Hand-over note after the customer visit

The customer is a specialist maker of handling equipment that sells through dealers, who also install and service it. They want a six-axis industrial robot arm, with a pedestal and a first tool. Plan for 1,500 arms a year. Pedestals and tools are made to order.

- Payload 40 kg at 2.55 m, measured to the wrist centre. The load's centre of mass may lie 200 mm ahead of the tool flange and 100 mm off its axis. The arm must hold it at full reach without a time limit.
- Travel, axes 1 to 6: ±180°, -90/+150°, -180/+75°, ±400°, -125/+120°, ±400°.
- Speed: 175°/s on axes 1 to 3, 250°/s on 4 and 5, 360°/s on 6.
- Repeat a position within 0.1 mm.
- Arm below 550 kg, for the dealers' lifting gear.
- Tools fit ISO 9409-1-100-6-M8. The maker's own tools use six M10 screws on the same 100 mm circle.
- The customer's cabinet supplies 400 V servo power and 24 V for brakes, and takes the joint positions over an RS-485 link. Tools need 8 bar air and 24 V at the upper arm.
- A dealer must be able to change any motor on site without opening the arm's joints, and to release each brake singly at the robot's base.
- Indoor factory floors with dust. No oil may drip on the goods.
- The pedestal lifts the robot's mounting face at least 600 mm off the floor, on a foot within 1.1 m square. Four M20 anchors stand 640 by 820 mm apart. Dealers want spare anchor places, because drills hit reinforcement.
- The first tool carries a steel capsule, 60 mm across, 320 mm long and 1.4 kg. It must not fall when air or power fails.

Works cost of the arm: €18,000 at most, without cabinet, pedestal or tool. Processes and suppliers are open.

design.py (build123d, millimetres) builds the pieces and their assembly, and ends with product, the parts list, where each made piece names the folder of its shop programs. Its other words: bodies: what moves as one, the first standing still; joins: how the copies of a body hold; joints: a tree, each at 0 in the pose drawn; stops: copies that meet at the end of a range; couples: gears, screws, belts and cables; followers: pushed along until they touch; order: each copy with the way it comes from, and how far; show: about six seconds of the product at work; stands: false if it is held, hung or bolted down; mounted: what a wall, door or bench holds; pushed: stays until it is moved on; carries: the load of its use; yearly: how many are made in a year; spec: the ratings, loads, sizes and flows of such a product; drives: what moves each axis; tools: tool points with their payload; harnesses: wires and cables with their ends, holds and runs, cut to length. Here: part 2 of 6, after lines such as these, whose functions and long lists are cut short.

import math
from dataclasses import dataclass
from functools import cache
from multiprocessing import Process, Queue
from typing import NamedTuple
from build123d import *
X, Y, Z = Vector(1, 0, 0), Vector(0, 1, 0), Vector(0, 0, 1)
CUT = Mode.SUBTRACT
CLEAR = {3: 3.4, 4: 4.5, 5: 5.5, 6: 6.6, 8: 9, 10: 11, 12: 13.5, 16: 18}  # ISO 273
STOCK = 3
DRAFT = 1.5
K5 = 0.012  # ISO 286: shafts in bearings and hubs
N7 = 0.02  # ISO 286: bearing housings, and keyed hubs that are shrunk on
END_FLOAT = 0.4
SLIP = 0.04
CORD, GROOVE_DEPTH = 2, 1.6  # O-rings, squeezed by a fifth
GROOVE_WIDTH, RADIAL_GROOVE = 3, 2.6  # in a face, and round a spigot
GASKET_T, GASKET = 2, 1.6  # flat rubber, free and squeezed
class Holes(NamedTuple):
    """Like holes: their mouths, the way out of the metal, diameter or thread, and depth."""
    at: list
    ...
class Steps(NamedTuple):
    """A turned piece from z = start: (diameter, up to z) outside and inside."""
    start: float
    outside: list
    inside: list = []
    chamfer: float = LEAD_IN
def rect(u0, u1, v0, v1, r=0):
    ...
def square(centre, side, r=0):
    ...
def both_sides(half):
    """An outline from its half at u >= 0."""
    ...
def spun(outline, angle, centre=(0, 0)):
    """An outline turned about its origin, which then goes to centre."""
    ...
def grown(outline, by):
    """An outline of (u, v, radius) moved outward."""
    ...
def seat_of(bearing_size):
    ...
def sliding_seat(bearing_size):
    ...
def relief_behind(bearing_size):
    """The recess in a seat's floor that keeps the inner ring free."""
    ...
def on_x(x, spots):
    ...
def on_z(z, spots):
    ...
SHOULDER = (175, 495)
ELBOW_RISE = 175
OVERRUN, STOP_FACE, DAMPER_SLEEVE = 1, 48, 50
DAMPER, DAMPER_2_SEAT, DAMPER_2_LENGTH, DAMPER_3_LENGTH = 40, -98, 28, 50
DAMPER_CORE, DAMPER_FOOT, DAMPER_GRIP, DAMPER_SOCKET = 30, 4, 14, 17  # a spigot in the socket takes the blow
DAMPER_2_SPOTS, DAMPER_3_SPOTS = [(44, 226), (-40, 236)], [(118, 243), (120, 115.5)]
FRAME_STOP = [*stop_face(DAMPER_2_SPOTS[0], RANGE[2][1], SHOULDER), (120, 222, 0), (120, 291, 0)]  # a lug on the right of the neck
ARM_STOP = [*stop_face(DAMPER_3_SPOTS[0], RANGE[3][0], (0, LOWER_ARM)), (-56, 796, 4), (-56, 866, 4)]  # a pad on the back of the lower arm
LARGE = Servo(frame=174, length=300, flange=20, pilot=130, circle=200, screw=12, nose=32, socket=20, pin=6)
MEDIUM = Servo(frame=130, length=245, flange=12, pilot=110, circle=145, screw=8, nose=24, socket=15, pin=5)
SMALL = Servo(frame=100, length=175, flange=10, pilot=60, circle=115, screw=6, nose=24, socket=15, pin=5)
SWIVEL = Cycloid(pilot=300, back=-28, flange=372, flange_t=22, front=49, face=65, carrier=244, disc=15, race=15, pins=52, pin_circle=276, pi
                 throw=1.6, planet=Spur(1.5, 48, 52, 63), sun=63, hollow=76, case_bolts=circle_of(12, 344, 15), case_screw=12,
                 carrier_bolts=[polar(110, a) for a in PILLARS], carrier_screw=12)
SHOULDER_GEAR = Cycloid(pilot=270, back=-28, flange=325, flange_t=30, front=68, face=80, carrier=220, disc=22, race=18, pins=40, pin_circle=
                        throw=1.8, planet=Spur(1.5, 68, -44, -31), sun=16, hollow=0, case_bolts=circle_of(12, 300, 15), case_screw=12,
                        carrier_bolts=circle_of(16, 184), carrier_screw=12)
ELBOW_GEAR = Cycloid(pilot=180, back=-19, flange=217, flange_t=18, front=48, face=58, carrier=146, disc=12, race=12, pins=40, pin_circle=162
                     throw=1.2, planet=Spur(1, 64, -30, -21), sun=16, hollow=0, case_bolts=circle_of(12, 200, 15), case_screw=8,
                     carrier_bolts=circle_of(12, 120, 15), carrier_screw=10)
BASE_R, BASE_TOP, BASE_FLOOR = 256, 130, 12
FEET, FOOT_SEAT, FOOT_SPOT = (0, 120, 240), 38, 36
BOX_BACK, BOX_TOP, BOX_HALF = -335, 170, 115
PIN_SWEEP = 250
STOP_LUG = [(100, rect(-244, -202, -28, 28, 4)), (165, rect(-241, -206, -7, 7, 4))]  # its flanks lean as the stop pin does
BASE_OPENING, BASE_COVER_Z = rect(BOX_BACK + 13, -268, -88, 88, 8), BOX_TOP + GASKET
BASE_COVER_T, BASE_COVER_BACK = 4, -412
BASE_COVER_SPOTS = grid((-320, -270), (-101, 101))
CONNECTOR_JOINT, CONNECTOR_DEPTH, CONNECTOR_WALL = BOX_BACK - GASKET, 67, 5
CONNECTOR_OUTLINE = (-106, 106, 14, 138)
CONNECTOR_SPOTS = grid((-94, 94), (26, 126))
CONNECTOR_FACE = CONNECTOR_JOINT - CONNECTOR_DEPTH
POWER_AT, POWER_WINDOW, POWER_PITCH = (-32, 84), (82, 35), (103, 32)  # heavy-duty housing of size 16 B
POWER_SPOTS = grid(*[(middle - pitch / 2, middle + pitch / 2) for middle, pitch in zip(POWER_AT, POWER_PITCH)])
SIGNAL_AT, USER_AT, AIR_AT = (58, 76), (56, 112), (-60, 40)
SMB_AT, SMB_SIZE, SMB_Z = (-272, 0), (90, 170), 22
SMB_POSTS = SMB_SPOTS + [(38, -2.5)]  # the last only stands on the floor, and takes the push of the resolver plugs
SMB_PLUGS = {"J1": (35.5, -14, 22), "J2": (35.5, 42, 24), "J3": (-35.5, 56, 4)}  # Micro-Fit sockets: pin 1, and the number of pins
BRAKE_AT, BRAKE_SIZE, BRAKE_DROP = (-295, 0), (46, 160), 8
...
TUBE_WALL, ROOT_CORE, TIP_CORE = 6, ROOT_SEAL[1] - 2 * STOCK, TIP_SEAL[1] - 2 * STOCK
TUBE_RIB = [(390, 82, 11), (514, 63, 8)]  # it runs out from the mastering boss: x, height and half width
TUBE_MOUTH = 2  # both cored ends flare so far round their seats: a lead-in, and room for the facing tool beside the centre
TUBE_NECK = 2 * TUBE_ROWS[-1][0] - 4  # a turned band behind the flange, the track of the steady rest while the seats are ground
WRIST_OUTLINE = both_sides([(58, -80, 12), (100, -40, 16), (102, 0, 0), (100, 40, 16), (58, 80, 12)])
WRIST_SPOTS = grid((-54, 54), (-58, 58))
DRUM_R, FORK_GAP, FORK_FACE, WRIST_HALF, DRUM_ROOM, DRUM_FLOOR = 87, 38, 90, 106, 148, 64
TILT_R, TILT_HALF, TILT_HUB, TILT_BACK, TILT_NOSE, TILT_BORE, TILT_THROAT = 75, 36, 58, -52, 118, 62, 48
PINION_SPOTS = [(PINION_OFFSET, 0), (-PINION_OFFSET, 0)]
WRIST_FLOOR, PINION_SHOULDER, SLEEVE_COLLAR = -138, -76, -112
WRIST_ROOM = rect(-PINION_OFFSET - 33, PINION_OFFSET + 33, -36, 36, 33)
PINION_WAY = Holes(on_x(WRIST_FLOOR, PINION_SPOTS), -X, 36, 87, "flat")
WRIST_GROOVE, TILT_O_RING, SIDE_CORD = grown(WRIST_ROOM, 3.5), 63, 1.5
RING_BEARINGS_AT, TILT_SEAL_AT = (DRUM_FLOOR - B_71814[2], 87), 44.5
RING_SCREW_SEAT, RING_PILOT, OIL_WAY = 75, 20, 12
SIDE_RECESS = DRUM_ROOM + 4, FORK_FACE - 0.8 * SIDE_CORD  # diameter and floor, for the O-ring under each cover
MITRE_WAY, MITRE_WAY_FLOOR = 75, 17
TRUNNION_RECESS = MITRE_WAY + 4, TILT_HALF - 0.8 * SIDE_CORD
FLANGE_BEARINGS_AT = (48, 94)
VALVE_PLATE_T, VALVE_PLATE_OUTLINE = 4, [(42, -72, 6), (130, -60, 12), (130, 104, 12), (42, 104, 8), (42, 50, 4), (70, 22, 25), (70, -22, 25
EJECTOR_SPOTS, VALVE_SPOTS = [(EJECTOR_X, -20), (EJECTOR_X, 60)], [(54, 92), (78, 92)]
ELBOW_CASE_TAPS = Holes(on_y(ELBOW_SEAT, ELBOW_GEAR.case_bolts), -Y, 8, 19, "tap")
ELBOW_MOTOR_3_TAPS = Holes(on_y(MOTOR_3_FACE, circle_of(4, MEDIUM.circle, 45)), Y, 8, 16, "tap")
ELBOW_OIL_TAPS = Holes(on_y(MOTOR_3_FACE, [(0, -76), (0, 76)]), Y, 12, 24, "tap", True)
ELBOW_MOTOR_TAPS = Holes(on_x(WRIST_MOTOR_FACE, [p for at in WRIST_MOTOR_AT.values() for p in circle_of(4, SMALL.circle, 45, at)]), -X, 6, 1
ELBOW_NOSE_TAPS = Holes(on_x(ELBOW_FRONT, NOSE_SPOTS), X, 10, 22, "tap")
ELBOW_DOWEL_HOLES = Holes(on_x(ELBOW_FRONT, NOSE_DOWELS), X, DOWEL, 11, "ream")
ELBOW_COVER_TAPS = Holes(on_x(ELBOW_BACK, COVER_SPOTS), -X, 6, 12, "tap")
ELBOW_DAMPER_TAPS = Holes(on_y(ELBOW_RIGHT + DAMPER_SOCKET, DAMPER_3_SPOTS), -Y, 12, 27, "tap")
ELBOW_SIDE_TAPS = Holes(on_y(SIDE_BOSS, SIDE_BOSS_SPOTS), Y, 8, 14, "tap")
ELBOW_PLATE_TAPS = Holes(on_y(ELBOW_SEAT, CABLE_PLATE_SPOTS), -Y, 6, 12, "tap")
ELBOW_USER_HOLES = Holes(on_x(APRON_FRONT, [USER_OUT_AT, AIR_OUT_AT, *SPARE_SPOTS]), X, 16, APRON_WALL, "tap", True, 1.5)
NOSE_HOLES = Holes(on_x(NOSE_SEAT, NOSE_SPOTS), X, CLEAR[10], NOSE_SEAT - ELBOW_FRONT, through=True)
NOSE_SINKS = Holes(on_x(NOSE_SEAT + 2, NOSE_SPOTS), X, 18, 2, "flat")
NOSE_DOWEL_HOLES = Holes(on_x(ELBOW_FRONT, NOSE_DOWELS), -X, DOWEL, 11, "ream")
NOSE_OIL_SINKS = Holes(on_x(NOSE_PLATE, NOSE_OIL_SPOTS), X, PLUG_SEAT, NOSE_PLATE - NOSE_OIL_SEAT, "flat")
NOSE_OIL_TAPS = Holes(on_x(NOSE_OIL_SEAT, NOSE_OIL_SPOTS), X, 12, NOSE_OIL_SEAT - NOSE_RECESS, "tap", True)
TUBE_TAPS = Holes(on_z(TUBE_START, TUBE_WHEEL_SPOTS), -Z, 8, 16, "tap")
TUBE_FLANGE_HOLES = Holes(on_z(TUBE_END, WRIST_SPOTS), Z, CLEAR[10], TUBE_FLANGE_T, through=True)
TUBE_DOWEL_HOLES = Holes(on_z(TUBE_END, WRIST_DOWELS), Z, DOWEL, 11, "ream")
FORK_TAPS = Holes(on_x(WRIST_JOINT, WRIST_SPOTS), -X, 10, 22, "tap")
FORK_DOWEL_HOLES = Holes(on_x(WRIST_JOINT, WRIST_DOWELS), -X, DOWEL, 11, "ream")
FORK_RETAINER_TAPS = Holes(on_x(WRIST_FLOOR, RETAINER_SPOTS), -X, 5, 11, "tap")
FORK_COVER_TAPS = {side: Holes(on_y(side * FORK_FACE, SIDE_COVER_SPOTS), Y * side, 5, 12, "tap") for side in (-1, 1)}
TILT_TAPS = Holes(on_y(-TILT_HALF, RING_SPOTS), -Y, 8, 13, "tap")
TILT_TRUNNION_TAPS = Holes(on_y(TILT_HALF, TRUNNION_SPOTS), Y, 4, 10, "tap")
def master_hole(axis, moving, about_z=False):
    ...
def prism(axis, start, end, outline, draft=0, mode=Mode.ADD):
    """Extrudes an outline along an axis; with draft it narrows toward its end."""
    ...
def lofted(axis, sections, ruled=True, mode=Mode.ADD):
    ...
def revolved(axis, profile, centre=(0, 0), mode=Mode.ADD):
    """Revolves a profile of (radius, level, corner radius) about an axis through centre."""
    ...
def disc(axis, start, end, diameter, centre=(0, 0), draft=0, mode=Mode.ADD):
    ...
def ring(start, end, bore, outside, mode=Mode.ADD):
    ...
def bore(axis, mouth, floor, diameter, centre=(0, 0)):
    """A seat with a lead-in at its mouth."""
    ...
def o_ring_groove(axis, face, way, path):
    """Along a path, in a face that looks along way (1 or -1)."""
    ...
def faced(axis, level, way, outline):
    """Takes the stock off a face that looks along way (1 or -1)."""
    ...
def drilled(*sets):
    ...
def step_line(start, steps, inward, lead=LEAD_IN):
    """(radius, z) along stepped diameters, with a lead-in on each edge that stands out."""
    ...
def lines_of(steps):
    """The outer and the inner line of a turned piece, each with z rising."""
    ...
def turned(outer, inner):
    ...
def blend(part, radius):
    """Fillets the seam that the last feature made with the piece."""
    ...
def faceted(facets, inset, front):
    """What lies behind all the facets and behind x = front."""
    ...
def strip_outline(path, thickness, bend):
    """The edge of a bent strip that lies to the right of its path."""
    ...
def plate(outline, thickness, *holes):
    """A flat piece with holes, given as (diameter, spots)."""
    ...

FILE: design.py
# ================================================================ Base
@cache
def base_skin():
    with BuildPart() as box:
        prism(Z, -STOCK, BOX_TOP + STOCK, rect(BOX_BACK - 5.5, -190, -BOX_HALF - 3, BOX_HALF + 3, 20), 1.1)
        disc(Z, 122, 180, 2 * PIN_SWEEP, draft=-2, mode=CUT)
    with BuildPart() as part:
        revolved(Z, [(0, -STOCK), (BASE_R, -STOCK), (BASE_R - 5, 92, 24), (214, 126, 10), (190, 126), (188, BASE_TOP + STOCK), (0, BASE_TOP + STOCK)])
        add(box.part)
        for angle in FEET:
            lofted(Z, [(z, spun(rect(x0, x1, -y, y, 6), angle)) for z, x0, x1, y in ((-STOCK, 195, 282, 60), (42, 197, 280, 58), (140, 200, 232, 55))])
            lofted(Z, [(z, spun(rect(x, 320, -y, y, 12), angle)) for z, x, y in ((FOOT_SEAT + 2, 214, 43), (145, 211, 46))], mode=CUT)
        lofted(Z, STOP_LUG)
        disc(Z, 118, BASE_TOP + 1, 24, BASE_BOSS_AT, 5)
    return part.part


@cache
def base_room():
    """The cored inside of the base"""
    with BuildPart() as part:
        revolved(Z, [(0, -STOCK), (226, -STOCK), (226, BASE_FLOOR), (245, BASE_FLOOR + 4, 5), (241, 87, 16), (220, 105, 10),
                     (SWIVEL.pilot / 2 - STOCK, 105), (SWIVEL.pilot / 2 - STOCK, BASE_TOP + STOCK), (0, BASE_TOP + STOCK)])
        for angle in FEET:
            prism(Z, -STOCK, 110, spun(rect(200, 300, -56, 56, 16), angle), mode=CUT)
        prism(Z, BASE_FLOOR, 111, rect(BOX_BACK + 11, -190, -104, 104, 12))
        prism(Z, -STOCK, FLOOR_CLAMP_SEAT, spun(rect(FLOOR_CLAMP_R - 39, 300, -15, 15, 12), FLOOR_CLAMP_ANGLE), mode=CUT)
        prism(Z, DRAIN_Z - 13, 110, spun(rect(SWIVEL.pilot / 2 + 2, 210, -13, 13, 4), DRAIN_ANGLE), mode=CUT)  # rib round the drain pipe
        prism(Z, 100, BOX_TOP + STOCK, BASE_OPENING)
        prism(X, BOX_BACK + 20, BOX_BACK - 10, rect(-86, 86, 20, 108, 14))
    return part.part


@cache
def make_base():
    with BuildPart() as part:
        add(base_skin())
        add(base_room(), mode=CUT)
        faced(Z, 0, -1, square((0, 0), 800))
        disc(Z, BASE_TOP, BASE_TOP + STOCK, 384, mode=CUT)
        faced(Z, BOX_TOP, 1, square((0, 0), 800))
        faced(X, BOX_BACK, -1, square((0, 0), 800))
        bore(Z, BASE_TOP, 104, SWIVEL.pilot)
        disc(Z, 0, BOTTOM_SEAT, BOTTOM_D + 2, mode=CUT)
        for spot in SLEEVE_SPOTS:
            bore(Z, 0, SLEEVE_SEAT, SLEEVE_D, spot)
        drilled(BASE_BOLT_SINKS, BASE_BOLT_HOLES, BASE_CASE_TAPS, BASE_COVER_TAPS, BASE_BACK_TAPS, BASE_CLIP_TAPS, BASE_EARTH_TAP, BASE_SMB_HOLES, BASE_SMB_SINKS,
                BASE_BOTTOM_TAPS, BASE_DRAIN_HOLE, master_hole(1, False))
    return part.part


BOTTOM_OUTLINE = square((0, 0), BOTTOM_D, BOTTOM_D / 2)


@cache
def make_bottom_plate():
    with BuildPart() as part:
        plate(BOTTOM_OUTLINE, BOTTOM_T, (CLEAR[4], BOTTOM_SPOTS))
    return part.part


# ================================================================ Frame
def ridged(x0, x1, y0, y1, r):
    """A rectangle whose ends fall away from y = 0, for draft."""
    fall = math.tan(math.radians(2))
    return [(x0, 0, 0), (x0 - y0 * fall, y0, r), (x1 + y0 * fall, y0, r), (x1, 0, 0), (x1 - y1 * fall, y1, r), (x0 + y1 * fall, y1, r)]


def both_ways(low, high, outline):
    """A pad across y that is drafted to both sides of y = 0."""
    prism(Y, 0, low, outline, DRAFT)
    prism(Y, 0, high, outline, DRAFT)


NECK_ROWS = [(214, 60, 150, -60, 60, 36), (250, 56, 200, -80, 68, 34), (300, 52, 244, -70, 40, 24), (350, 62, 280, -64, 20, 18), (440, 70, 322, -60, 16, 16)]
FLAT_ROWS, FLAT_EDGE = [(30, 54, 167, 198, 306, 14), (70, 56, 165, 200, 304, 13), (162, 60, 76, 203, 300, 10)], 284  # the flat on the drum slopes in above its edge


@cache
def frame_skin():
    with BuildPart() as part:
        revolved(Z, [(0, FRAME_BOTTOM - 18), (177, FRAME_BOTTOM - STOCK), (177, 200, 5), (168, 206, 5), (161, 306, 26), (0, 322)])
        lofted(Z, [(z, ridged(*row)) for z, *row in NECK_ROWS], ruled=False)
        blend(part, 16)
        revolved(Y, [(0, RING_RIGHT - STOCK), (RING_R - 2, RING_RIGHT - STOCK), (RING_R, 0), (RING_R - 2, RING_LEFT - 2, 12), (152, RING_LEFT - 2, 4),
                     (146, 24, 6), (0, 24)], SHOULDER)
        blend(part, 14)
        prism(Y, 20, RING_LEFT + STOCK, square(SHOULDER, LARGE.frame + 8, 18), DRAFT)
        for at in FRAME_OIL_TAPS.at:
            disc(Y, 20, RING_LEFT + STOCK, 44, (at.X, at.Z), 3)
        both_ways(-70, 70, [(-186, FRAME_TOP + 5, 4), (-186, 280, 20), (-150, 226, 10), (-46, 226, 4), (-46, FRAME_TOP + 5, 4)])  # pad of motor 1
        both_ways(-112, 106, rect(-84, -22, 270, FRAME_TOP + 6, 5))
        both_ways(-36, 36, rect(150, FRAME_FRONT + 4, 240, 272, 4))  # seat of the stop block
        both_ways(-STOP_CHEEK_HALF, STOP_CHEEK_HALF, STOP_CHEEKS)
        both_ways(-7, 7, NECK_RIB)
        prism(Y, 0, DAMPER_2_SEAT + DAMPER_FOOT, grown(FRAME_STOP, 1), DRAFT)
        lofted(Y, [(y, [(x0, low, 6), (x1, low, 6), (x1, FLAT_EDGE, 6), (x1 - lean, high, 2), (x0, high, 2)]) for y, x0, x1, low, high, lean in FLAT_ROWS])
        both_ways(-4, 38, rect(335, 358, 463, 492, 4))
        disc(Y, 20, FRAME_KNOB_TAP.at[0].Y, 30, tuple(FRAME_KNOB_TAP.at[0])[::2], 3)
        both_ways(-14, 30, rect(162, 220, 650, SYNC_TOP + STOCK, 4))
        prism(Y, -100, -FRAME_SIDE - STOCK, rect(28, 84, 232, 302, 14), 3)  # bosses of the harness clips
        disc(Y, -80, -REAR_BOSS - STOCK, 40, REAR_BOSS_AT, 3)
        disc(Y, -150, -LEVEL_BOSS - STOCK, 32, LEVEL_AT, 3)
    return part.part


@cache
def frame_rooms():
    """The oil rooms of axes 1 and 2"""
    with BuildPart() as drum:
        revolved(Z, [(0, 150), (146, 150), (146, FRAME_SEAT - STOCK), (98, FRAME_SEAT - STOCK), (98, 226, 4), (154, 226, 10), (150, FRAME_ROOF, 22),
                     (TUBE_SEAT / 2 - STOCK, FRAME_ROOF), (TUBE_SEAT / 2 - STOCK, 336), (0, 336)])
        disc(Z, 280, 336, MEDIUM.pilot - 30, MOTOR_1_AT)
        disc(Z, SHELF_BOTTOM, SHELF_TOP, SHELF_D, MOTOR_1_AT, mode=CUT)
        disc(Z, FRAME_BOTTOM, SHELF_TOP, PINION_ROOM - 2 * STOCK, MOTOR_1_AT)
        lofted(Z, [(240, rect(90, 160, -56, 44, 20)), (300, rect(90, 214, -56, 26, 20))])
    with BuildPart() as shoulder:
        revolved(Y, [(0, RING_RIGHT - STOCK), (RING_MOUTH / 2 - STOCK, RING_RIGHT - STOCK), (RING_MOUTH / 2 - STOCK, RING_SEAT - STOCK),
                     (SHOULDER_GEAR.pilot / 2 - STOCK, RING_SEAT - STOCK), (SHOULDER_GEAR.pilot / 2 - STOCK, 10, 8),
                     (LARGE.pilot / 2 - STOCK, 10), (LARGE.pilot / 2 - STOCK, RING_LEFT + STOCK), (0, RING_LEFT + STOCK)], SHOULDER)
    return drum.part, shoulder.part


STOP_SEAT_HALF, STOP_SEAT_TOP, STOP_LEAN = 40, 274, math.radians(STOP_TILT)
STOP_MOUTH_HALF = (STOP_PIVOT - FRAME_BOTTOM) * math.tan(STOP_LEAN) + STOP_PIN / 2 / math.cos(STOP_LEAN)
STOP_FLANK_TOP = FRAME_BOTTOM + (STOP_MOUTH_HALF - STOP_SEAT_HALF) / math.tan(STOP_LEAN)


def stop_slot(half):
    return rect(FRAME_FRONT, 260, -half, half, 10)


@cache
def make_frame():
    with BuildPart() as part:
        add(frame_skin())
        add(frame_rooms(), mode=CUT)
        faced(Z, FRAME_BOTTOM, -1, square((0, 0), 500))
        faced(Z, FRAME_TOP, 1, rect(-200, -20, -120, 120))
        faced(Z, SYNC_TOP, 1, square((SHOULDER[0], 0), 200))
        faced(Y, RING_LEFT, 1, square(SHOULDER, 260))
        disc(Y, RING_RIGHT, RING_RIGHT - STOCK, 2 * RING_R, SHOULDER, mode=CUT)
        faced(Y, -FRAME_SIDE, -1, square((50, 270), 100))
        disc(Y, -REAR_BOSS, -REAR_BOSS - STOCK, 40, REAR_BOSS_AT, mode=CUT)
        disc(Y, -LEVEL_BOSS, -LEVEL_BOSS - STOCK, 32, LEVEL_AT, mode=CUT)
        prism(Z, FRAME_BOTTOM, STOP_SEAT_TOP, stop_slot(STOP_SEAT_HALF), mode=CUT)
        lofted(Z, [(FRAME_BOTTOM, stop_slot(STOP_MOUTH_HALF)), (STOP_FLANK_TOP, stop_slot(STOP_SEAT_HALF))], mode=CUT)
        bore(Z, FRAME_BOTTOM, FRAME_SEAT, SWIVEL.pilot)
        disc(Z, FRAME_SEAT, SHELF_TOP, PINION_ROOM, MOTOR_1_AT, mode=CUT)
        bore(Z, FRAME_TOP, FRAME_TOP - 5, MEDIUM.pilot, MOTOR_1_AT)
        bore(Y, RING_RIGHT, RING_SEAT, RING_MOUTH, SHOULDER)
        bore(Y, RING_SEAT, RING_PILOT_END, SHOULDER_GEAR.pilot, SHOULDER)
        bore(Y, RING_LEFT, 9, LARGE.pilot, SHOULDER)
        disc(Z, FRAME_ROOF, FRAME_TOP, TUBE_SEAT, mode=CUT)
        disc(Z, FRAME_ROOF, TUBE_SHOULDER, TUBE_SPOT, mode=CUT)
        drilled(FRAME_CARRIER_TAPS, FRAME_MOTOR_1_TAPS, FRAME_MOTOR_2_TAPS, FRAME_CASE_TAPS, FRAME_STOP_TAPS,
                FRAME_RIGHT_CLIP_TAP, FRAME_REAR_CLIP_TAP, FRAME_POST_HOLE, FRAME_SYNC_TAPS, FRAME_OIL_TAPS, FRAME_FILL_TAP, FRAME_RELIEF_TAP, FRAME_KNOB_TAP,
                FRAME_LEVEL_TAP, master_hole(1, True), master_hole(2, False))
    return part.part


# ================================================================ Lower arm
@cache
def arm_skin():
    back = ARM_OUTSIDE - STOCK
    with BuildPart() as part:
        lofted(Z, [(z, both_sides([(wide - 3, back, 10), (wide, ARM_PARTING, 0), (wide - 2, -193, 6), (wide - 14, -184, 8), (narrow, face, 14)]))
                   for z, wide, narrow, face in ARM_ROWS], ruled=False)
        for z, hub, boss, pocket in ARM_HUBS:
            revolved(Y, [(0, back - 1), (hub - 2, back - 1, 12), (hub, ARM_PARTING), (hub - 2, -172, 10), (boss + 2, -160, 8),
                         (boss, ARM_RIM + STOCK), (0, ARM_RIM + STOCK)], (0, z))
        lofted(Y, [(-112, rect(-72, 72, 262, 296, 14)), (-88, rect(-64, 64, 268, 290, 9)), (-84, rect(-58, 58, 273, 285, 5))])  # rib behind the dampers
        blend(part, 5)
        for spot in DAMPER_2_SPOTS:
            disc(Y, -135, DAMPER_2_SEAT + STOCK, DAMPER + 6, spot, 3)
        prism(Y, -195, ELBOW_RIGHT - DAMPER_FOOT, ARM_STOP, DRAFT)
        prism(Y, ARM_PARTING, ARM_RIB_END, ARM_RIB, DRAFT)
        for y0, y1, z0, z1 in ARM_PADS:
            for y in (y0, y1):
                prism(Y, ARM_PARTING, y, rect(84 if z0 > 500 else 80, ARM_PAD_X + 4, z0, z1, 4), DRAFT)
    return part.part


@cache
def arm_windows():
    with BuildPart() as part:
        for window in ARM_WINDOWS:
            prism(Y, -170, -95, window, DRAFT)
        prism(Y, -180, -125, ARM_EXIT, DRAFT)
        prism(Y, ARM_PARTING, ARM_OUTSIDE - 30, ARM_ENTRY, DRAFT)
        for spot in HAND_HOLE_SPOTS:
            disc(Y, ARM_PARTING, ARM_OUTSIDE - 30, HAND_HOLE, spot, DRAFT)
    return part.part


@cache
def arm_pocket(z, hub, radius):
    """Where the screws of a reducer lie"""
    with BuildPart() as part:
        revolved(Y, [(0, ARM_OUTSIDE - 4), (hub - 15, ARM_OUTSIDE - 4), (hub - 17, -180, 8), (radius + 1, -176, 4),
                     (radius, ARM_HUB_FLOOR - STOCK, 3), (0, ARM_HUB_FLOOR - STOCK)], (0, z))
    return part.part


@cache
def arm_room():
    with BuildPart() as part:
        lofted(Z, [(z, both_sides([(wide - ARM_WALL - 3, ARM_OUTSIDE + ARM_BACK_WALL, 5), (wide - ARM_WALL - 3, -203, 8), (wide - 22, -190, 8), (narrow - 6, face - ARM_WALL, 8)]))
                   for z, wide, narrow, face in ARM_ROWS], ruled=False)
        for z, hub, boss, pocket in ARM_HUBS:
            revolved(Y, [(0, -250), (hub - 5, -250), (hub - 5, -170), (pocket + 16, -160), (pocket + 16, -90), (0, -90)], (0, z), CUT)
        for spot in DAMPER_2_SPOTS:
            disc(Y, -90, -155, DAMPER + 14, spot, 11, CUT)
        for spot in ARM_CLIP_SPOTS:
            disc(Y, -110, ARM_CLIP_SEAT - STOCK, ARM_CLIP_BOSS, spot, DRAFT, CUT)
        for opening, y in zip(ARM_WINDOWS + [ARM_EXIT], ARM_BEAD_Y):
            prism(Y, y, -90, grown(opening, ARM_BEAD), -3, CUT)
        prism(Y, -120, -92, ARM_RIB_HOLLOW, 4)
        add(arm_windows())
    return part.part


@cache
def make_lower_arm():
    with BuildPart() as part:
        add(arm_skin())
        add(arm_room(), mode=CUT)
        faced(Y, ARM_OUTSIDE, -1, rect(-200, 200, -200, 1300))
        faced(X, ARM_PAD_X, 1, rect(-250, -120, 260, 1070))
        for (z, hub, boss, pocket), gear in zip(ARM_HUBS, (SHOULDER_GEAR, ELBOW_GEAR)):
            disc(Y, ARM_RIM, ARM_RIM + STOCK, 2 * boss + 2, (0, z), mode=CUT)
            bore(Y, ARM_RIM, ARM_SEAT, gear.carrier, (0, z))
            add(arm_pocket(z, hub, pocket), mode=CUT)
        for spot in DAMPER_2_SPOTS:
            disc(Y, DAMPER_2_SEAT, DAMPER_2_SEAT + STOCK, DAMPER + 6, spot, mode=CUT)
            bore(Y, DAMPER_2_SEAT, DAMPER_2_SEAT - DAMPER_SOCKET, DAMPER_CORE, spot)
        for spot in ARM_CLIP_SPOTS:
            disc(Y, ARM_CLIP_SEAT, ARM_CLIP_SEAT - STOCK, ARM_CLIP_BOSS, spot, mode=CUT)
        drilled(ARM_SPOT_FACES, ARM_SHOULDER_HOLES, ARM_ELBOW_HOLES, ARM_COVER_TAPS, ARM_OUTER_CLIP_TAP, ARM_INNER_CLIP_TAPS, ARM_DAMPER_TAPS, ARM_PAD_TAPS,
                ARM_SPARE_TAPS, ARM_VENT, master_hole(2, True), master_hole(3, False))
    return part.part


# ================================================================ Elbow housing
TONGUE_OUTLINE = [(ELBOW_BACK, -128, 0), (ELBOW_BACK, 128, 0), (-138, 120, 124), (-138, -120, 30)]
REDUCER_RELIEF, MOTOR_3_SEAT = 226, [(-85, -85, 84), (66, -85, 66), (66, 85, 66), (-85, 85, 84)]
APRON_ROOM = [(8, -143, 14), (176, -122, 14), (194, 38, 14), (8, 38, 14)]

@cache
def elbow_skin():
    with BuildPart() as tongue:
        prism(Y, ELBOW_SEAT - 10, MOTOR_3_FACE + 10, TONGUE_OUTLINE)
        prism(Z, -140, 140, [(ELBOW_BACK, ELBOW_SEAT - 6), (ELBOW_BACK, MOTOR_3_FACE - 2), (-140, MOTOR_3_FACE - 6), (-140, ELBOW_SEAT - 2)], mode=Mode.INTERSECT)
    with BuildPart() as part:
        prism(X, ELBOW_BACK, APRON_FRONT, APRON_OUTLINE, 4)
        fillet(part.faces().sort_by(Axis.X)[-1].edges(), 5)
        prism(X, ELBOW_BACK, ELBOW_FRONT + STOCK, CASE_OUTLINE, DRAFT)
        prism(X, ELBOW_BACK, ELBOW_BACK + 8, WING_OUTLINE, 8)
        prism(X, ELBOW_BACK, APRON_FRONT - 4, rect(ELBOW_SEAT - 6, -30, -128, 60, 6), DRAFT)
        add(tongue.part)
        prism(Y, MOTOR_3_FACE - 8, MOTOR_3_FACE + STOCK, MOTOR_3_SEAT)
        for at in WRIST_MOTOR_AT.values():
            prism(X, ELBOW_BACK, WRIST_MOTOR_FACE - STOCK, square(at, SMALL.frame, 8), 3)
        for spot in COVER_SPOTS[:4]:
            revolved(X, [(0, ELBOW_BACK), (13, ELBOW_BACK), (12, ELBOW_BACK + 19, 6), (0, ELBOW_BACK + 19)], spot)
        prism(X, ELBOW_BACK, ELBOW_FRONT + STOCK, rect(BEAD_Y - 5, BEAD_Y + 5, 320, 333.5, 4), DRAFT)
        prism(X, APRON_FRONT - 8, APRON_FRONT + 10, APRON_BLOCK, 3)
        for rib in WING_RIBS:
            prism(X, ELBOW_BACK, ELBOW_BACK + 15, rib, 8)
        for x, z in SIDE_BOSS_SPOTS:
            prism(Y, 210, SIDE_BOSS, [(ELBOW_BACK, z - 14), (x + 12, z - 12.5, 12), (x + 12, z + 12.5, 12), (ELBOW_BACK, z + 14)])
        prism(X, ELBOW_FRONT + STOCK, GEAR_STEP, grown(GEAR_ROOM, -STOCK), DRAFT, CUT)
        prism(X, GEAR_STEP, GEAR_FLOOR, grown(GEAR_WELL, -STOCK - 1), DRAFT, CUT)
    return part.part


@cache
def elbow_room():
    """The room of the reducer of axis 3 and that behind the user sockets"""
    with BuildPart() as part:
        revolved(Y, [(0, -130), (REDUCER_RELIEF / 2, -130), (REDUCER_RELIEF / 2, ELBOW_SEAT - 7), (ELBOW_GEAR.pilot / 2 - STOCK, ELBOW_SEAT - 7),
                     (ELBOW_GEAR.pilot / 2 - STOCK, -29, 5), (MEDIUM.pilot / 2 - STOCK, -29), (MEDIUM.pilot / 2 - STOCK, 4), (0, 4)])
        prism(X, ELBOW_BACK, APRON_FRONT - APRON_WALL, APRON_ROOM, 4)
    return part.part


@cache
def make_elbow_housing():
    with BuildPart() as part:
        add(elbow_skin())
        add(elbow_room(), mode=CUT)
        faced(X, ELBOW_FRONT, 1, square(TUBE_AT, 500))
        prism(X, ELBOW_FRONT, GEAR_STEP, GEAR_ROOM, mode=CUT)
        prism(X, GEAR_STEP, GEAR_FLOOR, GEAR_WELL, mode=CUT)
        faced(Y, ELBOW_RIGHT, -1, square(TUBE_AT, 500))
        for spot in DAMPER_3_SPOTS:
            bore(Y, ELBOW_RIGHT, ELBOW_RIGHT + DAMPER_SOCKET, DAMPER_CORE, spot)
        faced(Y, MOTOR_3_FACE, 1, rect(-90, 68, -90, 90))
        disc(Y, ELBOW_SEAT, ELBOW_SEAT - 8, REDUCER_RELIEF - 4, mode=CUT)
        faced(Y, ELBOW_SEAT, -1, rect(-150, -40, -140, 140))
        bore(Y, ELBOW_SEAT, ELBOW_PILOT_END, ELBOW_GEAR.pilot)
        disc(Y, MOTOR_3_FACE, -30, MEDIUM.pilot, mode=CUT)
        for at in WRIST_MOTOR_AT.values():
            faced(X, WRIST_MOTOR_FACE, -1, square(at, SMALL.frame + 4, 10))
            bore(X, WRIST_MOTOR_FACE, WRIST_MOTOR_FACE + 4, MOTOR_RECESS, at)
            disc(X, WRIST_MOTOR_FACE, GEAR_FLOOR + 1, PINION_HOLE, at, mode=CUT)
        for at, size in ELBOW_BEARINGS:
            bore(X, GEAR_FLOOR, GEAR_FLOOR - size[2], sliding_seat(size), at)
            disc(X, GEAR_FLOOR, GEAR_FLOOR - size[2] - 1, relief_behind(size), at, mode=CUT)
        o_ring_groove(X, ELBOW_FRONT, 1, ELBOW_GROOVE)
        drilled(ELBOW_CASE_TAPS, ELBOW_MOTOR_3_TAPS, ELBOW_MOTOR_TAPS, ELBOW_NOSE_TAPS, ELBOW_DOWEL_HOLES, ELBOW_COVER_TAPS, ELBOW_DAMPER_TAPS,
                ELBOW_PLATE_TAPS, ELBOW_USER_HOLES, ELBOW_OIL_TAPS, ELBOW_SIDE_TAPS, master_hole(3, True))
    return part.part


NOSE_OUTLINE = [(-118, 51, 12), (206, 51, 12), (218, 130, 40), (219, 274, 14), (198, 305, 14), (0, 328, 40), (-59, 325, 14), (-118, 262, 14)]


@cache
def nose_skin():
    with BuildPart() as part:
        prism(X, ELBOW_FRONT - STOCK, NOSE_PLATE, NOSE_OUTLINE, 2)
        fillet(part.faces().sort_by(Axis.X)[-1].edges(), 9)
        revolved(X, [(0, NOSE_SEAT), (113, NOSE_SEAT), (110, 226, 6), (104, 232, 6), (97, NOSE_END + STOCK), (0, NOSE_END + STOCK)], TUBE_AT)
        revolved(X, [(0, NOSE_SEAT), (110, NOSE_SEAT), (109, NOSE_PLATE - 1), (91, NOSE_PLATE + 5, 30), (74, 226), (0, 226)],
                 (30, ELBOW_RISE))  # it flares toward the idler
        prism(X, NOSE_PLATE - 1, NOSE_PLATE + 4, NOSE_PANEL, 30)
        disc(X, NOSE_SEAT, NOSE_PLATE + 12, 26, NOSE_BOSS_AT, 3)
        lofted(X, [(x, spun(rect(88, r, -half, half, 4), NOSE_RIB_ANGLE, TUBE_AT)) for x, r, half in ((NOSE_SEAT, 124, 14), (NOSE_END - 3, 108, 10))])
        for spot, opening in zip(NOSE_SPOTS, NOSE_NOTCHES):
            prism(X, NOSE_SEAT + 2, 240, spun(rect(-12, 50, -12, 12, 11), math.degrees(math.atan2(*opening[::-1])), spot), -3, CUT)
    return part.part


@cache
def nose_room():
    with BuildPart() as part:
        revolved(X, [(0, NOSE_RECESS), (70, NOSE_RECESS), (70, 197), (94, 201, 8), (88, 266, 8), (70, 272), (70, NOSE_END + STOCK), (0, NOSE_END + STOCK)], TUBE_AT)
        prism(X, ELBOW_FRONT - STOCK, NOSE_RECESS, grown(GEAR_ROOM, -STOCK), 3)
    return part.part


@cache
def make_gear_cover():
    rear, front = TUBE_BEARINGS_AT
    with BuildPart() as part:
        add(nose_skin())
        add(nose_room(), mode=CUT)
        faced(X, ELBOW_FRONT, -1, square(TUBE_AT, 500))
        faced(X, NOSE_END, 1, square(TUBE_AT, 500))
        prism(X, ELBOW_FRONT, NOSE_RECESS, GEAR_ROOM, mode=CUT)
        bore(X, NOSE_RECESS, rear + B_32922[2], seat_of(B_32922), TUBE_AT)
        bore(X, NOSE_END, TUBE_SEAL_AT, TUBE_SEAL[1], TUBE_AT)
        bore(X, TUBE_SEAL_AT, front, seat_of(B_32922), TUBE_AT)
        disc(X, NOSE_RECESS, IDLER_BEARING_AT, IDLER_WAY, IDLER_AT, mode=CUT)
        bore(X, IDLER_BEARING_AT, IDLER_BEARING_AT + B_6002[2] + END_FLOAT, sliding_seat(B_6002), IDLER_AT)
        disc(X, IDLER_BEARING_AT, IDLER_BEARING_AT + B_6002[2] + 1, relief_behind(B_6002), IDLER_AT, mode=CUT)
        drilled(NOSE_SINKS, NOSE_HOLES, NOSE_DOWEL_HOLES, NOSE_OIL_SINKS, NOSE_OIL_TAPS, master_hole(4, False))
    return part.part


def cover_lane(point, inset, front):
    with BuildPart() as lane:
        add(faceted([(point, (0.04, -1, -0.3)), (point, (0.36, 0, -1))], -inset, front))
        fillet(lane.edges().sort_by_distance(point)[0], COVER_CORNER + inset)
    return lane.part


@cache
def cover_body(inset, front):
    with BuildPart() as bulge:
        add(faceted(BULGE_FACETS, inset, front))
        fillet([e for e in bulge.edges() if e.center().X < front - 0.1], 12 - inset)
    with BuildPart() as part:
        add(faceted(COVER_FACETS, inset, front))
        fillet([e for e in part.edges() if e.center().X < front - 0.1], 8 - inset)
        for point in COVER_STEPS:
            add(cover_lane(point, inset, front), mode=CUT)
            if inset:
                blend(part, COVER_CORNER)
        add(bulge.part)
        blend(part, COVER_CORNER + inset)
        lofted(X, [(x, [(BEAD_Y - half, top - 5, 0), (BEAD_Y + half, top - 5, 0), (BEAD_Y + half, top, half / 2), (BEAD_Y - half, top, half / 2)])
                   for x, half, top in ((front, 5 - inset * 0.6, 333.5 - inset), (-78, 2 - inset / 4, 330 - inset))])
    return part.part


def cover_lugs():
    for y, z in COVER_SPOTS:
        inner, outer = sorted((y - math.copysign(12, y), y + math.copysign(COVER_LUG, y)))
        prism(X, ELBOW_BACK, ELBOW_BACK - COVER_WALL, rect(inner, outer, z - COVER_LUG, z + COVER_LUG, 4), 2)


def cover_notch(end):
    with BuildPart() as part:
        prism(Y, NOTCH_FLOOR, end, COVER_NOTCH, -NOTCH_DRAFT)
    return part.part


@cache
def make_rear_cover():
    with BuildPart() as part:
        add(cover_body(0, ELBOW_BACK))
        cover_lugs()
        add(cover_body(COVER_WALL, ELBOW_BACK + 1), mode=CUT)
        add(cover_notch(-80), mode=CUT)
        drilled(Holes(on_x(ELBOW_BACK, COVER_SPOTS), X, COVER_HOLE, COVER_WALL, through=True))
    return part.part


# ================================================================ Forearm and wrist
@cache
def tube_skin():
    back = TUBE_END - TUBE_FLANGE_T
    with BuildPart() as flange:
        prism(Z, back - 6, TUBE_END + 6, WRIST_OUTLINE)
        prism(X, -110, 110, both_sides([(0, back - 4), (82, back - 2), (82, TUBE_END + 2), (0, TUBE_END + 4)]), mode=Mode.INTERSECT)
    with BuildPart() as part:
        seat, track = B_32922[0] / 2 + STOCK, TUBE_SEAL[0] / 2 + STOCK
        shoulder = TUBE_BEARINGS_AT[1] + B_32922[2]
        revolved(Z, [(0, TUBE_START - 8), (seat, TUBE_START - 2), (seat, shoulder - 4), (track, shoulder - 2), (track, TUBE_COLLAR - 5), (TUBE_ROWS[0][0], TUBE_COLLAR - 2),
                     *TUBE_ROWS, (TUBE_ROWS[-1][0], back + 2), (0, back + 2)])
        both_ways(-20, 20, rect(60, master_hole(4, True).at[0].Y, 356, 394, 4))
        lofted(Z, [(z, ridged(58, x, -half, half, 1.5)) for z, x, half in TUBE_RIB])
        add(flange.part)
    return part.part


@cache
def tube_room():
    root, tip, flare = ROOT_CORE / 2, TIP_CORE / 2, ROOT_SEAL[1] / 2 + TUBE_MOUTH
    with BuildPart() as part:
        revolved(Z, [(0, TUBE_START - 60), (flare + 2, TUBE_START - 55), (flare + 2, TUBE_START - 2), (root, TUBE_START + flare - root), (root, 192, 10), (46, 210, 10),
                     (46, 302, 10), (55, 313, 6), (56, 332, 6), (78, 338, 6), *[(r - TUBE_WALL, x, fair) for r, x, fair in TUBE_ROWS[1:4]], (46, TUBE_END - 40, 12),
                     (tip, TUBE_END - 27), (tip, TUBE_END - flare + tip), (flare + 2, TUBE_END + 2), (flare + 2, TUBE_END + 55), (0, TUBE_END + 60)])
    return part.part


TIP_BEARING_AT = TUBE_END - TUBE_MOUTH - B_61908[2]
TIP_BEARING_FLOOR = TIP_BEARING_AT - END_FLOAT
ROOT_SEAL_AT, TIP_SEAL_AT = TUBE_START + TUBE_MOUTH + ROOT_SEAL[2], TIP_BEARING_FLOOR - TIP_SEAL[2] - 1.5  # the floors of their seats
TUBE_SEATS = [Holes([Z * mouth], Z * math.copysign(1, mouth - floor), d, abs(mouth - floor), point=118) for mouth, floor, d in (
    (TUBE_START, ROOT_SEAL_AT, ROOT_SEAL[1]), (TUBE_END, TIP_SEAL_AT, TIP_SEAL[1]), (TUBE_END, TIP_BEARING_FLOOR, sliding_seat(B_61908)))]
TUBE_JOURNAL = step_line(TUBE_START, [(B_32922[0] + K5, TUBE_BEARINGS_AT[1] + B_32922[2]), (TUBE_SEAL[0], TUBE_COLLAR), (200, TUBE_END)], False)[:6]


@cache
def make_forearm_tube():
    back = TUBE_END - TUBE_FLANGE_T
    with BuildPart() as part:
        add(tube_skin())
        add(tube_room(), mode=CUT)
        revolved(Z, [(0, 150), (0, TUBE_START), *TUBE_JOURNAL, (100, TUBE_COLLAR), (100, 150)], mode=CUT)
        faced(Z, TUBE_END, 1, square((0, 0), 300))
        ring(back - 5, back, TUBE_NECK, 300, CUT)
        drilled(*TUBE_SEATS, TUBE_TAPS, TUBE_FLANGE_HOLES, TUBE_DOWEL_HOLES, master_hole(4, True, about_z=True))
    return part.part


TROUGH_ROWS = [(-160, 59), (-110, 52), (-84, 43), (-66, 25), (-20, 20)]  # x and floor of the troughs that the flange swings into
DRUM_PAD, DRUM_PAD_Y = [(56, -68, 9), (84, -42, 7.5)], 53  # where each rib runs onto its drum: z, x and half width


@cache
def fork_skin():
    front = WRIST_JOINT + WRIST_FLANGE_T
    with BuildPart() as flange:
        prism(X, WRIST_JOINT - 6, front + 6, WRIST_OUTLINE)
        prism(Y, -110, 110, [(WRIST_JOINT - 4, 0), (WRIST_JOINT - 2, -82), (front, -82), (front + 4, 0), (front, 82), (WRIST_JOINT - 2, 82)], mode=Mode.INTERSECT)
    with BuildPart() as part:
        lofted(X, [(x, both_sides([(63, -high, 7), (wide - 2, -30, 20), (wide, 0, 0), (wide - 2, 30, 20), (63, high, 7)]))
                   for x, wide, high in ((front - 2, 99, 72), (WRIST_FLOOR + 6, 99, 72), (-100, 88, 73), (-30, 85, 74))])
        for side in (1, -1):
            lofted(X, [(x, both_sides([(46, side * floor, 7), (53, side * 90, 0)])) for x, floor in [(front - 3, 59)] + TROUGH_ROWS[1:]], mode=CUT)
        disc(Y, -FORK_GAP, FORK_GAP, 2 * TILT_R + 6, mode=CUT)
        for side in (1, -1):
            revolved(Y, [(0, side * FORK_GAP), (DRUM_R, side * FORK_GAP, 6), (DRUM_R, side * (FORK_FACE + STOCK)), (0, side * (FORK_FACE + STOCK))])
            for up in (1, -1):
                lofted(Z, [(up * z, rect(x, -28, side * DRUM_PAD_Y - half, side * DRUM_PAD_Y + half, 3)) for z, x, half in DRUM_PAD])
        add(flange.part)
    return part.part


@cache
def fork_room():
    """The gear rooms in the two drums and the hollow of the neck"""
    room, left, right = (d / 2 - STOCK for d in (DRUM_ROOM, TRUNNION_SEAL[1], TILT_SEAL[1]))
    floor = DRUM_FLOOR + STOCK
    with BuildPart() as part:
        revolved(Y, [(0, 100), (room, 100), (room, floor), (left, floor), (left, 0), (right, 0), (right, -floor), (room, -floor), (room, -100), (0, -100)])
        prism(Z, -36, 36, rect(-120, -30, -30, 30, 10))
        prism(X, WRIST_JOINT - 8, WRIST_FLOOR - STOCK, grown(WRIST_ROOM, -STOCK))
        for spot in PINION_SPOTS:
            disc(X, WRIST_JOINT, -54, PINION_WAY.d - 5, spot)
            disc(X, WRIST_JOINT, SLEEVE_COLLAR - STOCK, B_3204[1] - 2 * STOCK, spot)
    return part.part


@cache
def make_wrist_fork():
    with BuildPart() as part:
        add(fork_skin())
        add(fork_room(), mode=CUT)
        faced(X, WRIST_JOINT, -1, square((0, 0), 300))
        prism(X, WRIST_JOINT, WRIST_FLOOR, WRIST_ROOM, mode=CUT)
        o_ring_groove(X, WRIST_JOINT, -1, WRIST_GROOVE)
        bore(X, WRIST_FLOOR, WRIST_FLOOR + B_61905[2] + END_FLOAT, sliding_seat(B_61905))
        disc(X, WRIST_FLOOR, WRIST_FLOOR + B_61905[2] + 1, relief_behind(B_61905), mode=CUT)
        for side, spot in zip((1, -1), PINION_SPOTS):
            disc(Y, side * FORK_FACE, side * 100, 2 * DRUM_R + 4, mode=CUT)
            disc(Y, side * FORK_FACE, side * SIDE_RECESS[1], SIDE_RECESS[0], mode=CUT)
            disc(Y, side * FORK_FACE, side * DRUM_FLOOR, DRUM_ROOM, mode=CUT)
            bore(X, WRIST_FLOOR, SLEEVE_COLLAR, seat_of(B_3204), spot)
            bore(X, SLEEVE_COLLAR, PINION_SHOULDER + END_FLOAT, seat_of(B_NA4904), spot)
        bore(Y, DRUM_FLOOR, FORK_GAP, B_16012[1])
        bore(Y, -DRUM_FLOOR, -RING_BEARINGS_AT[0], sliding_seat(B_71814))
        bore(Y, -RING_BEARINGS_AT[0], -FORK_GAP, TILT_SEAL[1])
        drilled(PINION_WAY, FORK_TAPS, FORK_DOWEL_HOLES, FORK_RETAINER_TAPS, *FORK_COVER_TAPS.values(), master_hole(5, False))
    return part.part


@cache
def tilt_skin():
    with BuildPart() as part:
        half = [(TILT_R - 2, TILT_HALF - 2, 8), (TILT_HUB + 2, TILT_HALF - 2), (TILT_HUB, TILT_HALF + STOCK), (0, TILT_HALF + STOCK)]
        revolved(Y, [(TILT_R, 0), *half, *[(r, -y, *fair) for r, y, *fair in reversed(half)]])
        revolved(X, [(0, 52), (33, 52), (35, 89, 4), (52, 106, 6), (52, TILT_NOSE + 2), (0, TILT_NOSE + 8)])
        prism(Z, -80, 80, [(TILT_BACK - 4, 0), (TILT_BACK - 2, 40), (-90, 40), (-90, -40), (TILT_BACK - 2, -40)], mode=CUT)
    return part.part


@cache
def tilt_room():
    with BuildPart() as part:
        revolved(X, [(0, -95), (28, -92), (28, 44), (21, 45), (21, 97), (27, 98), (27, 152), (0, 155)])
    return part.part


@cache
def make_tilt_housing():
    rear, front = FLANGE_BEARINGS_AT
    with BuildPart() as part:
        add(tilt_skin())
        add(tilt_room(), mode=CUT)
        faced(X, TILT_BACK, -1, square((0, 0), 200))
        faced(X, TILT_NOSE, 1, square((0, 0), 200))
        for side in (1, -1):
            disc(Y, side * TILT_HALF, side * (TILT_HALF + STOCK), 2 * TILT_HUB + 6, mode=CUT)
        bore(X, TILT_BACK, rear, TILT_BORE)
        bore(X, rear, rear + B_32006[2], seat_of(B_32006))
        disc(X, rear, front, TILT_THROAT, mode=CUT)
        bore(X, TILT_NOSE, TILT_NOSE - FLANGE_SEAL[2], FLANGE_SEAL[1])
        bore(X, TILT_NOSE - FLANGE_SEAL[2], front, seat_of(B_32908))
        disc(X, front, front - 1, 55, mode=CUT)
        disc(Y, TILT_HALF, MITRE_WAY_FLOOR, MITRE_WAY, mode=CUT)
        disc(Y, TILT_HALF, TRUNNION_RECESS[1], TRUNNION_RECESS[0], mode=CUT)
        bore(Y, -TILT_HALF, -20, RING_PILOT)
        revolved(Y, rect(TILT_O_RING / 2, TILT_O_RING / 2 + GROOVE_WIDTH, -TILT_HALF, GROOVE_DEPTH - TILT_HALF), mode=CUT)
        drilled(TILT_TAPS, TILT_TRUNNION_TAPS, master_hole(5, True), master_hole(6, False))
    return part.part


# ================================================================ Covers, brackets and small pieces
CONNECTOR_ROOM = both_sides([(84, 19, 4), (84, 36, 8), (101, 36, 4), (101, 116, 4), (84, 116, 8), (84, 133, 4)])
CONNECTOR_HOLES = Holes(on_x(CONNECTOR_FACE, CONNECTOR_SPOTS), -X, CLEAR[6], CONNECTOR_DEPTH, through=True)
POWER_TAPS = Holes(on_x(CONNECTOR_FACE, POWER_SPOTS), -X, 4, CONNECTOR_WALL, "tap", True)
SIGNAL_HOLE = Holes(on_x(CONNECTOR_FACE, [SIGNAL_AT]), -X, 20, CONNECTOR_WALL, "tap", True, 1.5)
USER_HOLES = Holes(on_x(CONNECTOR_FACE, [USER_AT, AIR_AT]), -X, 16, CONNECTOR_WALL, "tap", True, 1.5)
BATTERY_HOLES = Holes(on_x(CONNECTOR_FACE, [(BATTERY_AT[0] + u, BATTERY_AT[1] + v) for u, v in BATTERY_SPOTS]), -X, CLEAR[3], CONNECTOR_WALL, through=True)
POWER_OUTLINE = rect(*(POWER_AT[k] + way * POWER_WINDOW[k] / 2 for k in (0, 1) for way in (-1, 1)), 4)


@cache
def connector_skin():
    with BuildPart() as part:
        prism(X, CONNECTOR_JOINT + 2, CONNECTOR_FACE - 2, rect(*CONNECTOR_OUTLINE, 10), DRAFT)
    return part.part


@cache
def connector_room():
    with BuildPart() as part:
        prism(X, CONNECTOR_JOINT + 2, CONNECTOR_FACE + CONNECTOR_WALL, CONNECTOR_ROOM, DRAFT)
        prism(X, CONNECTOR_FACE, CONNECTOR_FACE + EARTH_BOSS + 2, spun(rect(-9, 30, -9, 9, 8), 90, HOUSING_EARTH_AT), DRAFT, CUT)
    return part.part


@cache
def make_connector_housing():
    with BuildPart() as part:
        add(connector_skin())
        add(connector_room(), mode=CUT)
        faced(X, CONNECTOR_JOINT, 1, square((0, 0), 400))
        faced(X, CONNECTOR_FACE, -1, square((0, 0), 400))
        prism(X, CONNECTOR_FACE, CONNECTOR_FACE + CONNECTOR_WALL, POWER_OUTLINE, mode=CUT)
        disc(X, CONNECTOR_FACE + EARTH_BOSS, CONNECTOR_FACE + EARTH_BOSS + 2, EARTH_SPOT, HOUSING_EARTH_AT, mode=CUT)
        drilled(CONNECTOR_HOLES, POWER_TAPS, SIGNAL_HOLE, USER_HOLES, BATTERY_HOLES, HOUSING_EARTH_TAP)
    return part.part


BASE_COVER_OUTLINE = rect(BASE_COVER_BACK, -PIN_SWEEP - 4, -BOX_HALF - 3, BOX_HALF + 3, 14)
BRAKE_COVER_SPOTS, BUTTON_SPOTS = ([(BRAKE_AT[0] + u, BRAKE_AT[1] + v) for u, v in spots] for spots in (BRAKE_SPOTS, BUTTONS))
BASE_COVER_HOLES = [(CLEAR[6], BASE_COVER_SPOTS + GUIDE_SPOTS), (BUTTON_HOLE, BUTTON_SPOTS)]
BASE_COVER_BOARD_HOLES = Holes(on_z(BASE_COVER_T, BRAKE_COVER_SPOTS), Z, CLEAR[3], BASE_COVER_T, through=True)


@cache
def make_base_cover():
    with BuildPart() as part:
        plate(BASE_COVER_OUTLINE, BASE_COVER_T, *BASE_COVER_HOLES)
        drilled(BASE_COVER_BOARD_HOLES)
    return part.part


GUARD_OUTLINE = rect(BRAKE_AT[0] - 26, BRAKE_AT[0] + 26, -82, 82, 6)
GUARD_SCREW_HOLES = Holes(on_z(GUARD_T, BRAKE_COVER_SPOTS), Z, CLEAR[3], GUARD_T, through=True)


@cache
def make_button_guard():
    with BuildPart() as part:
        plate(GUARD_OUTLINE, GUARD_T, (GUARD_HOLE, BUTTON_SPOTS))
        drilled(GUARD_SCREW_HOLES)
    return part.part


# outline, opening and screws
COVER_GASKET = rect(BOX_BACK + 2, -PIN_SWEEP - 5, -111, 111, 12), BASE_OPENING, BASE_COVER_SPOTS
CONNECTOR_GASKET = rect(*CONNECTOR_OUTLINE, 10), CONNECTOR_ROOM, CONNECTOR_SPOTS

def gasket(outline, opening, spots):
    with BuildPart() as part:
        plate(outline, GASKET_T, (CLEAR[6], spots))
        prism(Z, 0, GASKET_T, opening, mode=CUT)
    return part.part


def make_cover_gasket():
    return gasket(*COVER_GASKET)


def make_connector_gasket():
    return gasket(*CONNECTOR_GASKET)


GUIDE_FACE = GUIDE_PATH[-1][0] + GUIDE_T
GUIDE_CLAMP_SPOTS = [(-24, 0), (24, 0)]
GUIDE_HOLES = Holes(on_z(GUIDE_T, GUIDE_SPOTS), Z, CLEAR[6], GUIDE_T, through=True)
GUIDE_TAPS = Holes(on_x(GUIDE_FACE, [(GUIDE_Y + u, GUIDE_CLAMP_Z) for u, v in GUIDE_CLAMP_SPOTS]), X, 6, GUIDE_T, "tap", True)


@cache
def make_guide_bracket():
    with BuildPart() as part:
        prism(Y, GUIDE_Y - GUIDE_WIDTH / 2, GUIDE_Y + GUIDE_WIDTH / 2, strip_outline(GUIDE_PATH, GUIDE_T, GUIDE_BEND))
        drilled(GUIDE_HOLES, GUIDE_TAPS)
    return part.part


SYNC_Y = SYNC_SPOTS[0][1]
SYNC_HOLES = Holes(on_z(SYNC_T, SYNC_SPOTS), Z, CLEAR[6], SYNC_T, through=True)
SYNC_TAP = Holes(on_z(SYNC_T, [(SYNC_PATH[0][0] - 22, SYNC_Y)]), Z, 6, SYNC_T, "tap", True)


@cache
def make_shoulder_bracket():
    with BuildPart() as part:
        prism(Y, SYNC_Y - SYNC_WIDTH / 2, SYNC_Y + SYNC_WIDTH / 2, strip_outline(SYNC_PATH, SYNC_T, SYNC_BEND))
        drilled(SYNC_HOLES, SYNC_TAP)
    return part.part


@cache
def make_arm_cover():
    with BuildPart() as part:
        plate(ARM_COVER_OUTLINE, ARM_COVER_T, (CLEAR[8], ARM_COVER_SPOTS))
    return part.part


CABLE_PLATE_HOLES = [(CLEAR[6], CABLE_PLATE_SPOTS + [CABLE_CLIP_AT]), (CABLE_HOLE, [CABLE_HOLE_AT])]


@cache
def make_cable_plate():
    with BuildPart() as part:
        plate(CABLE_PLATE_OUTLINE, CABLE_PLATE_T, *CABLE_PLATE_HOLES)
    return part.part


VALVE_PLATE_HOLES = [(CLEAR[10], WRIST_SPOTS[2:]), (CLEAR[4], EJECTOR_SPOTS + VALVE_SPOTS)]


@cache
def make_valve_plate():
    with BuildPart() as part:
        plate(VALVE_PLATE_OUTLINE, VALVE_PLATE_T, *VALVE_PLATE_HOLES)
    return part.part


def board_outline(size):
    return rect(-size[0] / 2, size[0] / 2, -size[1] / 2, size[1] / 2)


BOARD_HOLE = 3.2
SMB_PEGS = [(SMB_PLUGS["J3"][0] - 4.3, SMB_PLUGS["J3"][1] + 1.5)]  # of the one socket that lies flat


@cache
def make_measurement_board():
    with BuildPart() as part:
        plate(board_outline(SMB_SIZE), BOARD_T, (BOARD_HOLE, SMB_POSTS), (3, SMB_PEGS))
    return part.part


@cache
def make_brake_release_board():
    with BuildPart() as part:
        plate(board_outline(BRAKE_SIZE), BOARD_T, (BOARD_HOLE, BRAKE_SPOTS))
    return part.part


STOP_FRONT = FRAME_FRONT + STOP_BLOCK[0]
STOP_OUTLINE = [(FRAME_FRONT, -STOP_BLOCK[1] / 2, 1), (STOP_FRONT, -STOP_BLOCK[1] / 2, 2), (STOP_FRONT, STOP_BLOCK[1] / 2, 2), (FRAME_FRONT, STOP_BLOCK[1] / 2, 1)]
STOP_HOLES = Holes(on_x(STOP_FRONT, STOP_SPOTS), X, CLEAR[8], STOP_BLOCK[0], through=True)
STOP_SINKS = Holes(on_x(STOP_FRONT, STOP_SPOTS), X, 14, 11, "flat")
STOP_AXLE_HOLE = Holes(on_x(STOP_FRONT, [(0, STOP_PIVOT)]), X, STOP_AXLE - N7, STOP_BLOCK[0], "ream", True)
STOP_PIN_HOLE = Holes([X * STOP_NECK / 2], X, STOP_AXLE + 0.2, STOP_NECK, through=True)


@cache
def make_stop_block():
    with BuildPart() as part:
        prism(Z, STOP_PIVOT - STOP_BLOCK[2] / 2, STOP_PIVOT + STOP_BLOCK[2] / 2, STOP_OUTLINE)
        prism(Z, STOP_PIVOT - STOP_BLOCK[2], STOP_PIVOT + STOP_BLOCK[2], STOP_EYE, mode=CUT)
        drilled(STOP_HOLES, STOP_SINKS, STOP_AXLE_HOLE)
    return part.part


@cache
def make_stop_pin():
    """It swings to either side, so that axis 1 can pass 180 degrees both ways, and is then caught between the lug and a cheek of the frame."""
    with BuildPart() as part:
        turned(*lines_of(STOP_STEPS))
        drilled(STOP_PIN_HOLE)
    return part.part


@cache
def make_stop_post():
    with BuildPart() as part:
        turned(*lines_of(POST_STEPS))
    return part.part


def damper_steps(length):
    return Steps(1 - DAMPER_SOCKET, [(DAMPER_CORE - SLIP, 0), (DAMPER, DAMPER_FOOT), (DAMPER_CORE - 2 * SLIP, length)])


def damper_core(length):
    with BuildPart() as part:
        turned(*lines_of(damper_steps(length)))
        drilled(*damper_holes(length))
    return part.part


def damper_holes(length):
    return Holes([Z * length], Z, 20, length - DAMPER_GRIP, "flat"), Holes([Z * length], Z, CLEAR[12], length + DAMPER_SOCKET - 1, through=True)


def damper_sleeve(length):
    with BuildPart() as part:
        ring(DAMPER_FOOT, length, DAMPER_CORE, DAMPER_SLEEVE)
    return part.part


def make_shoulder_damper_core():
    return damper_core(DAMPER_2_LENGTH)
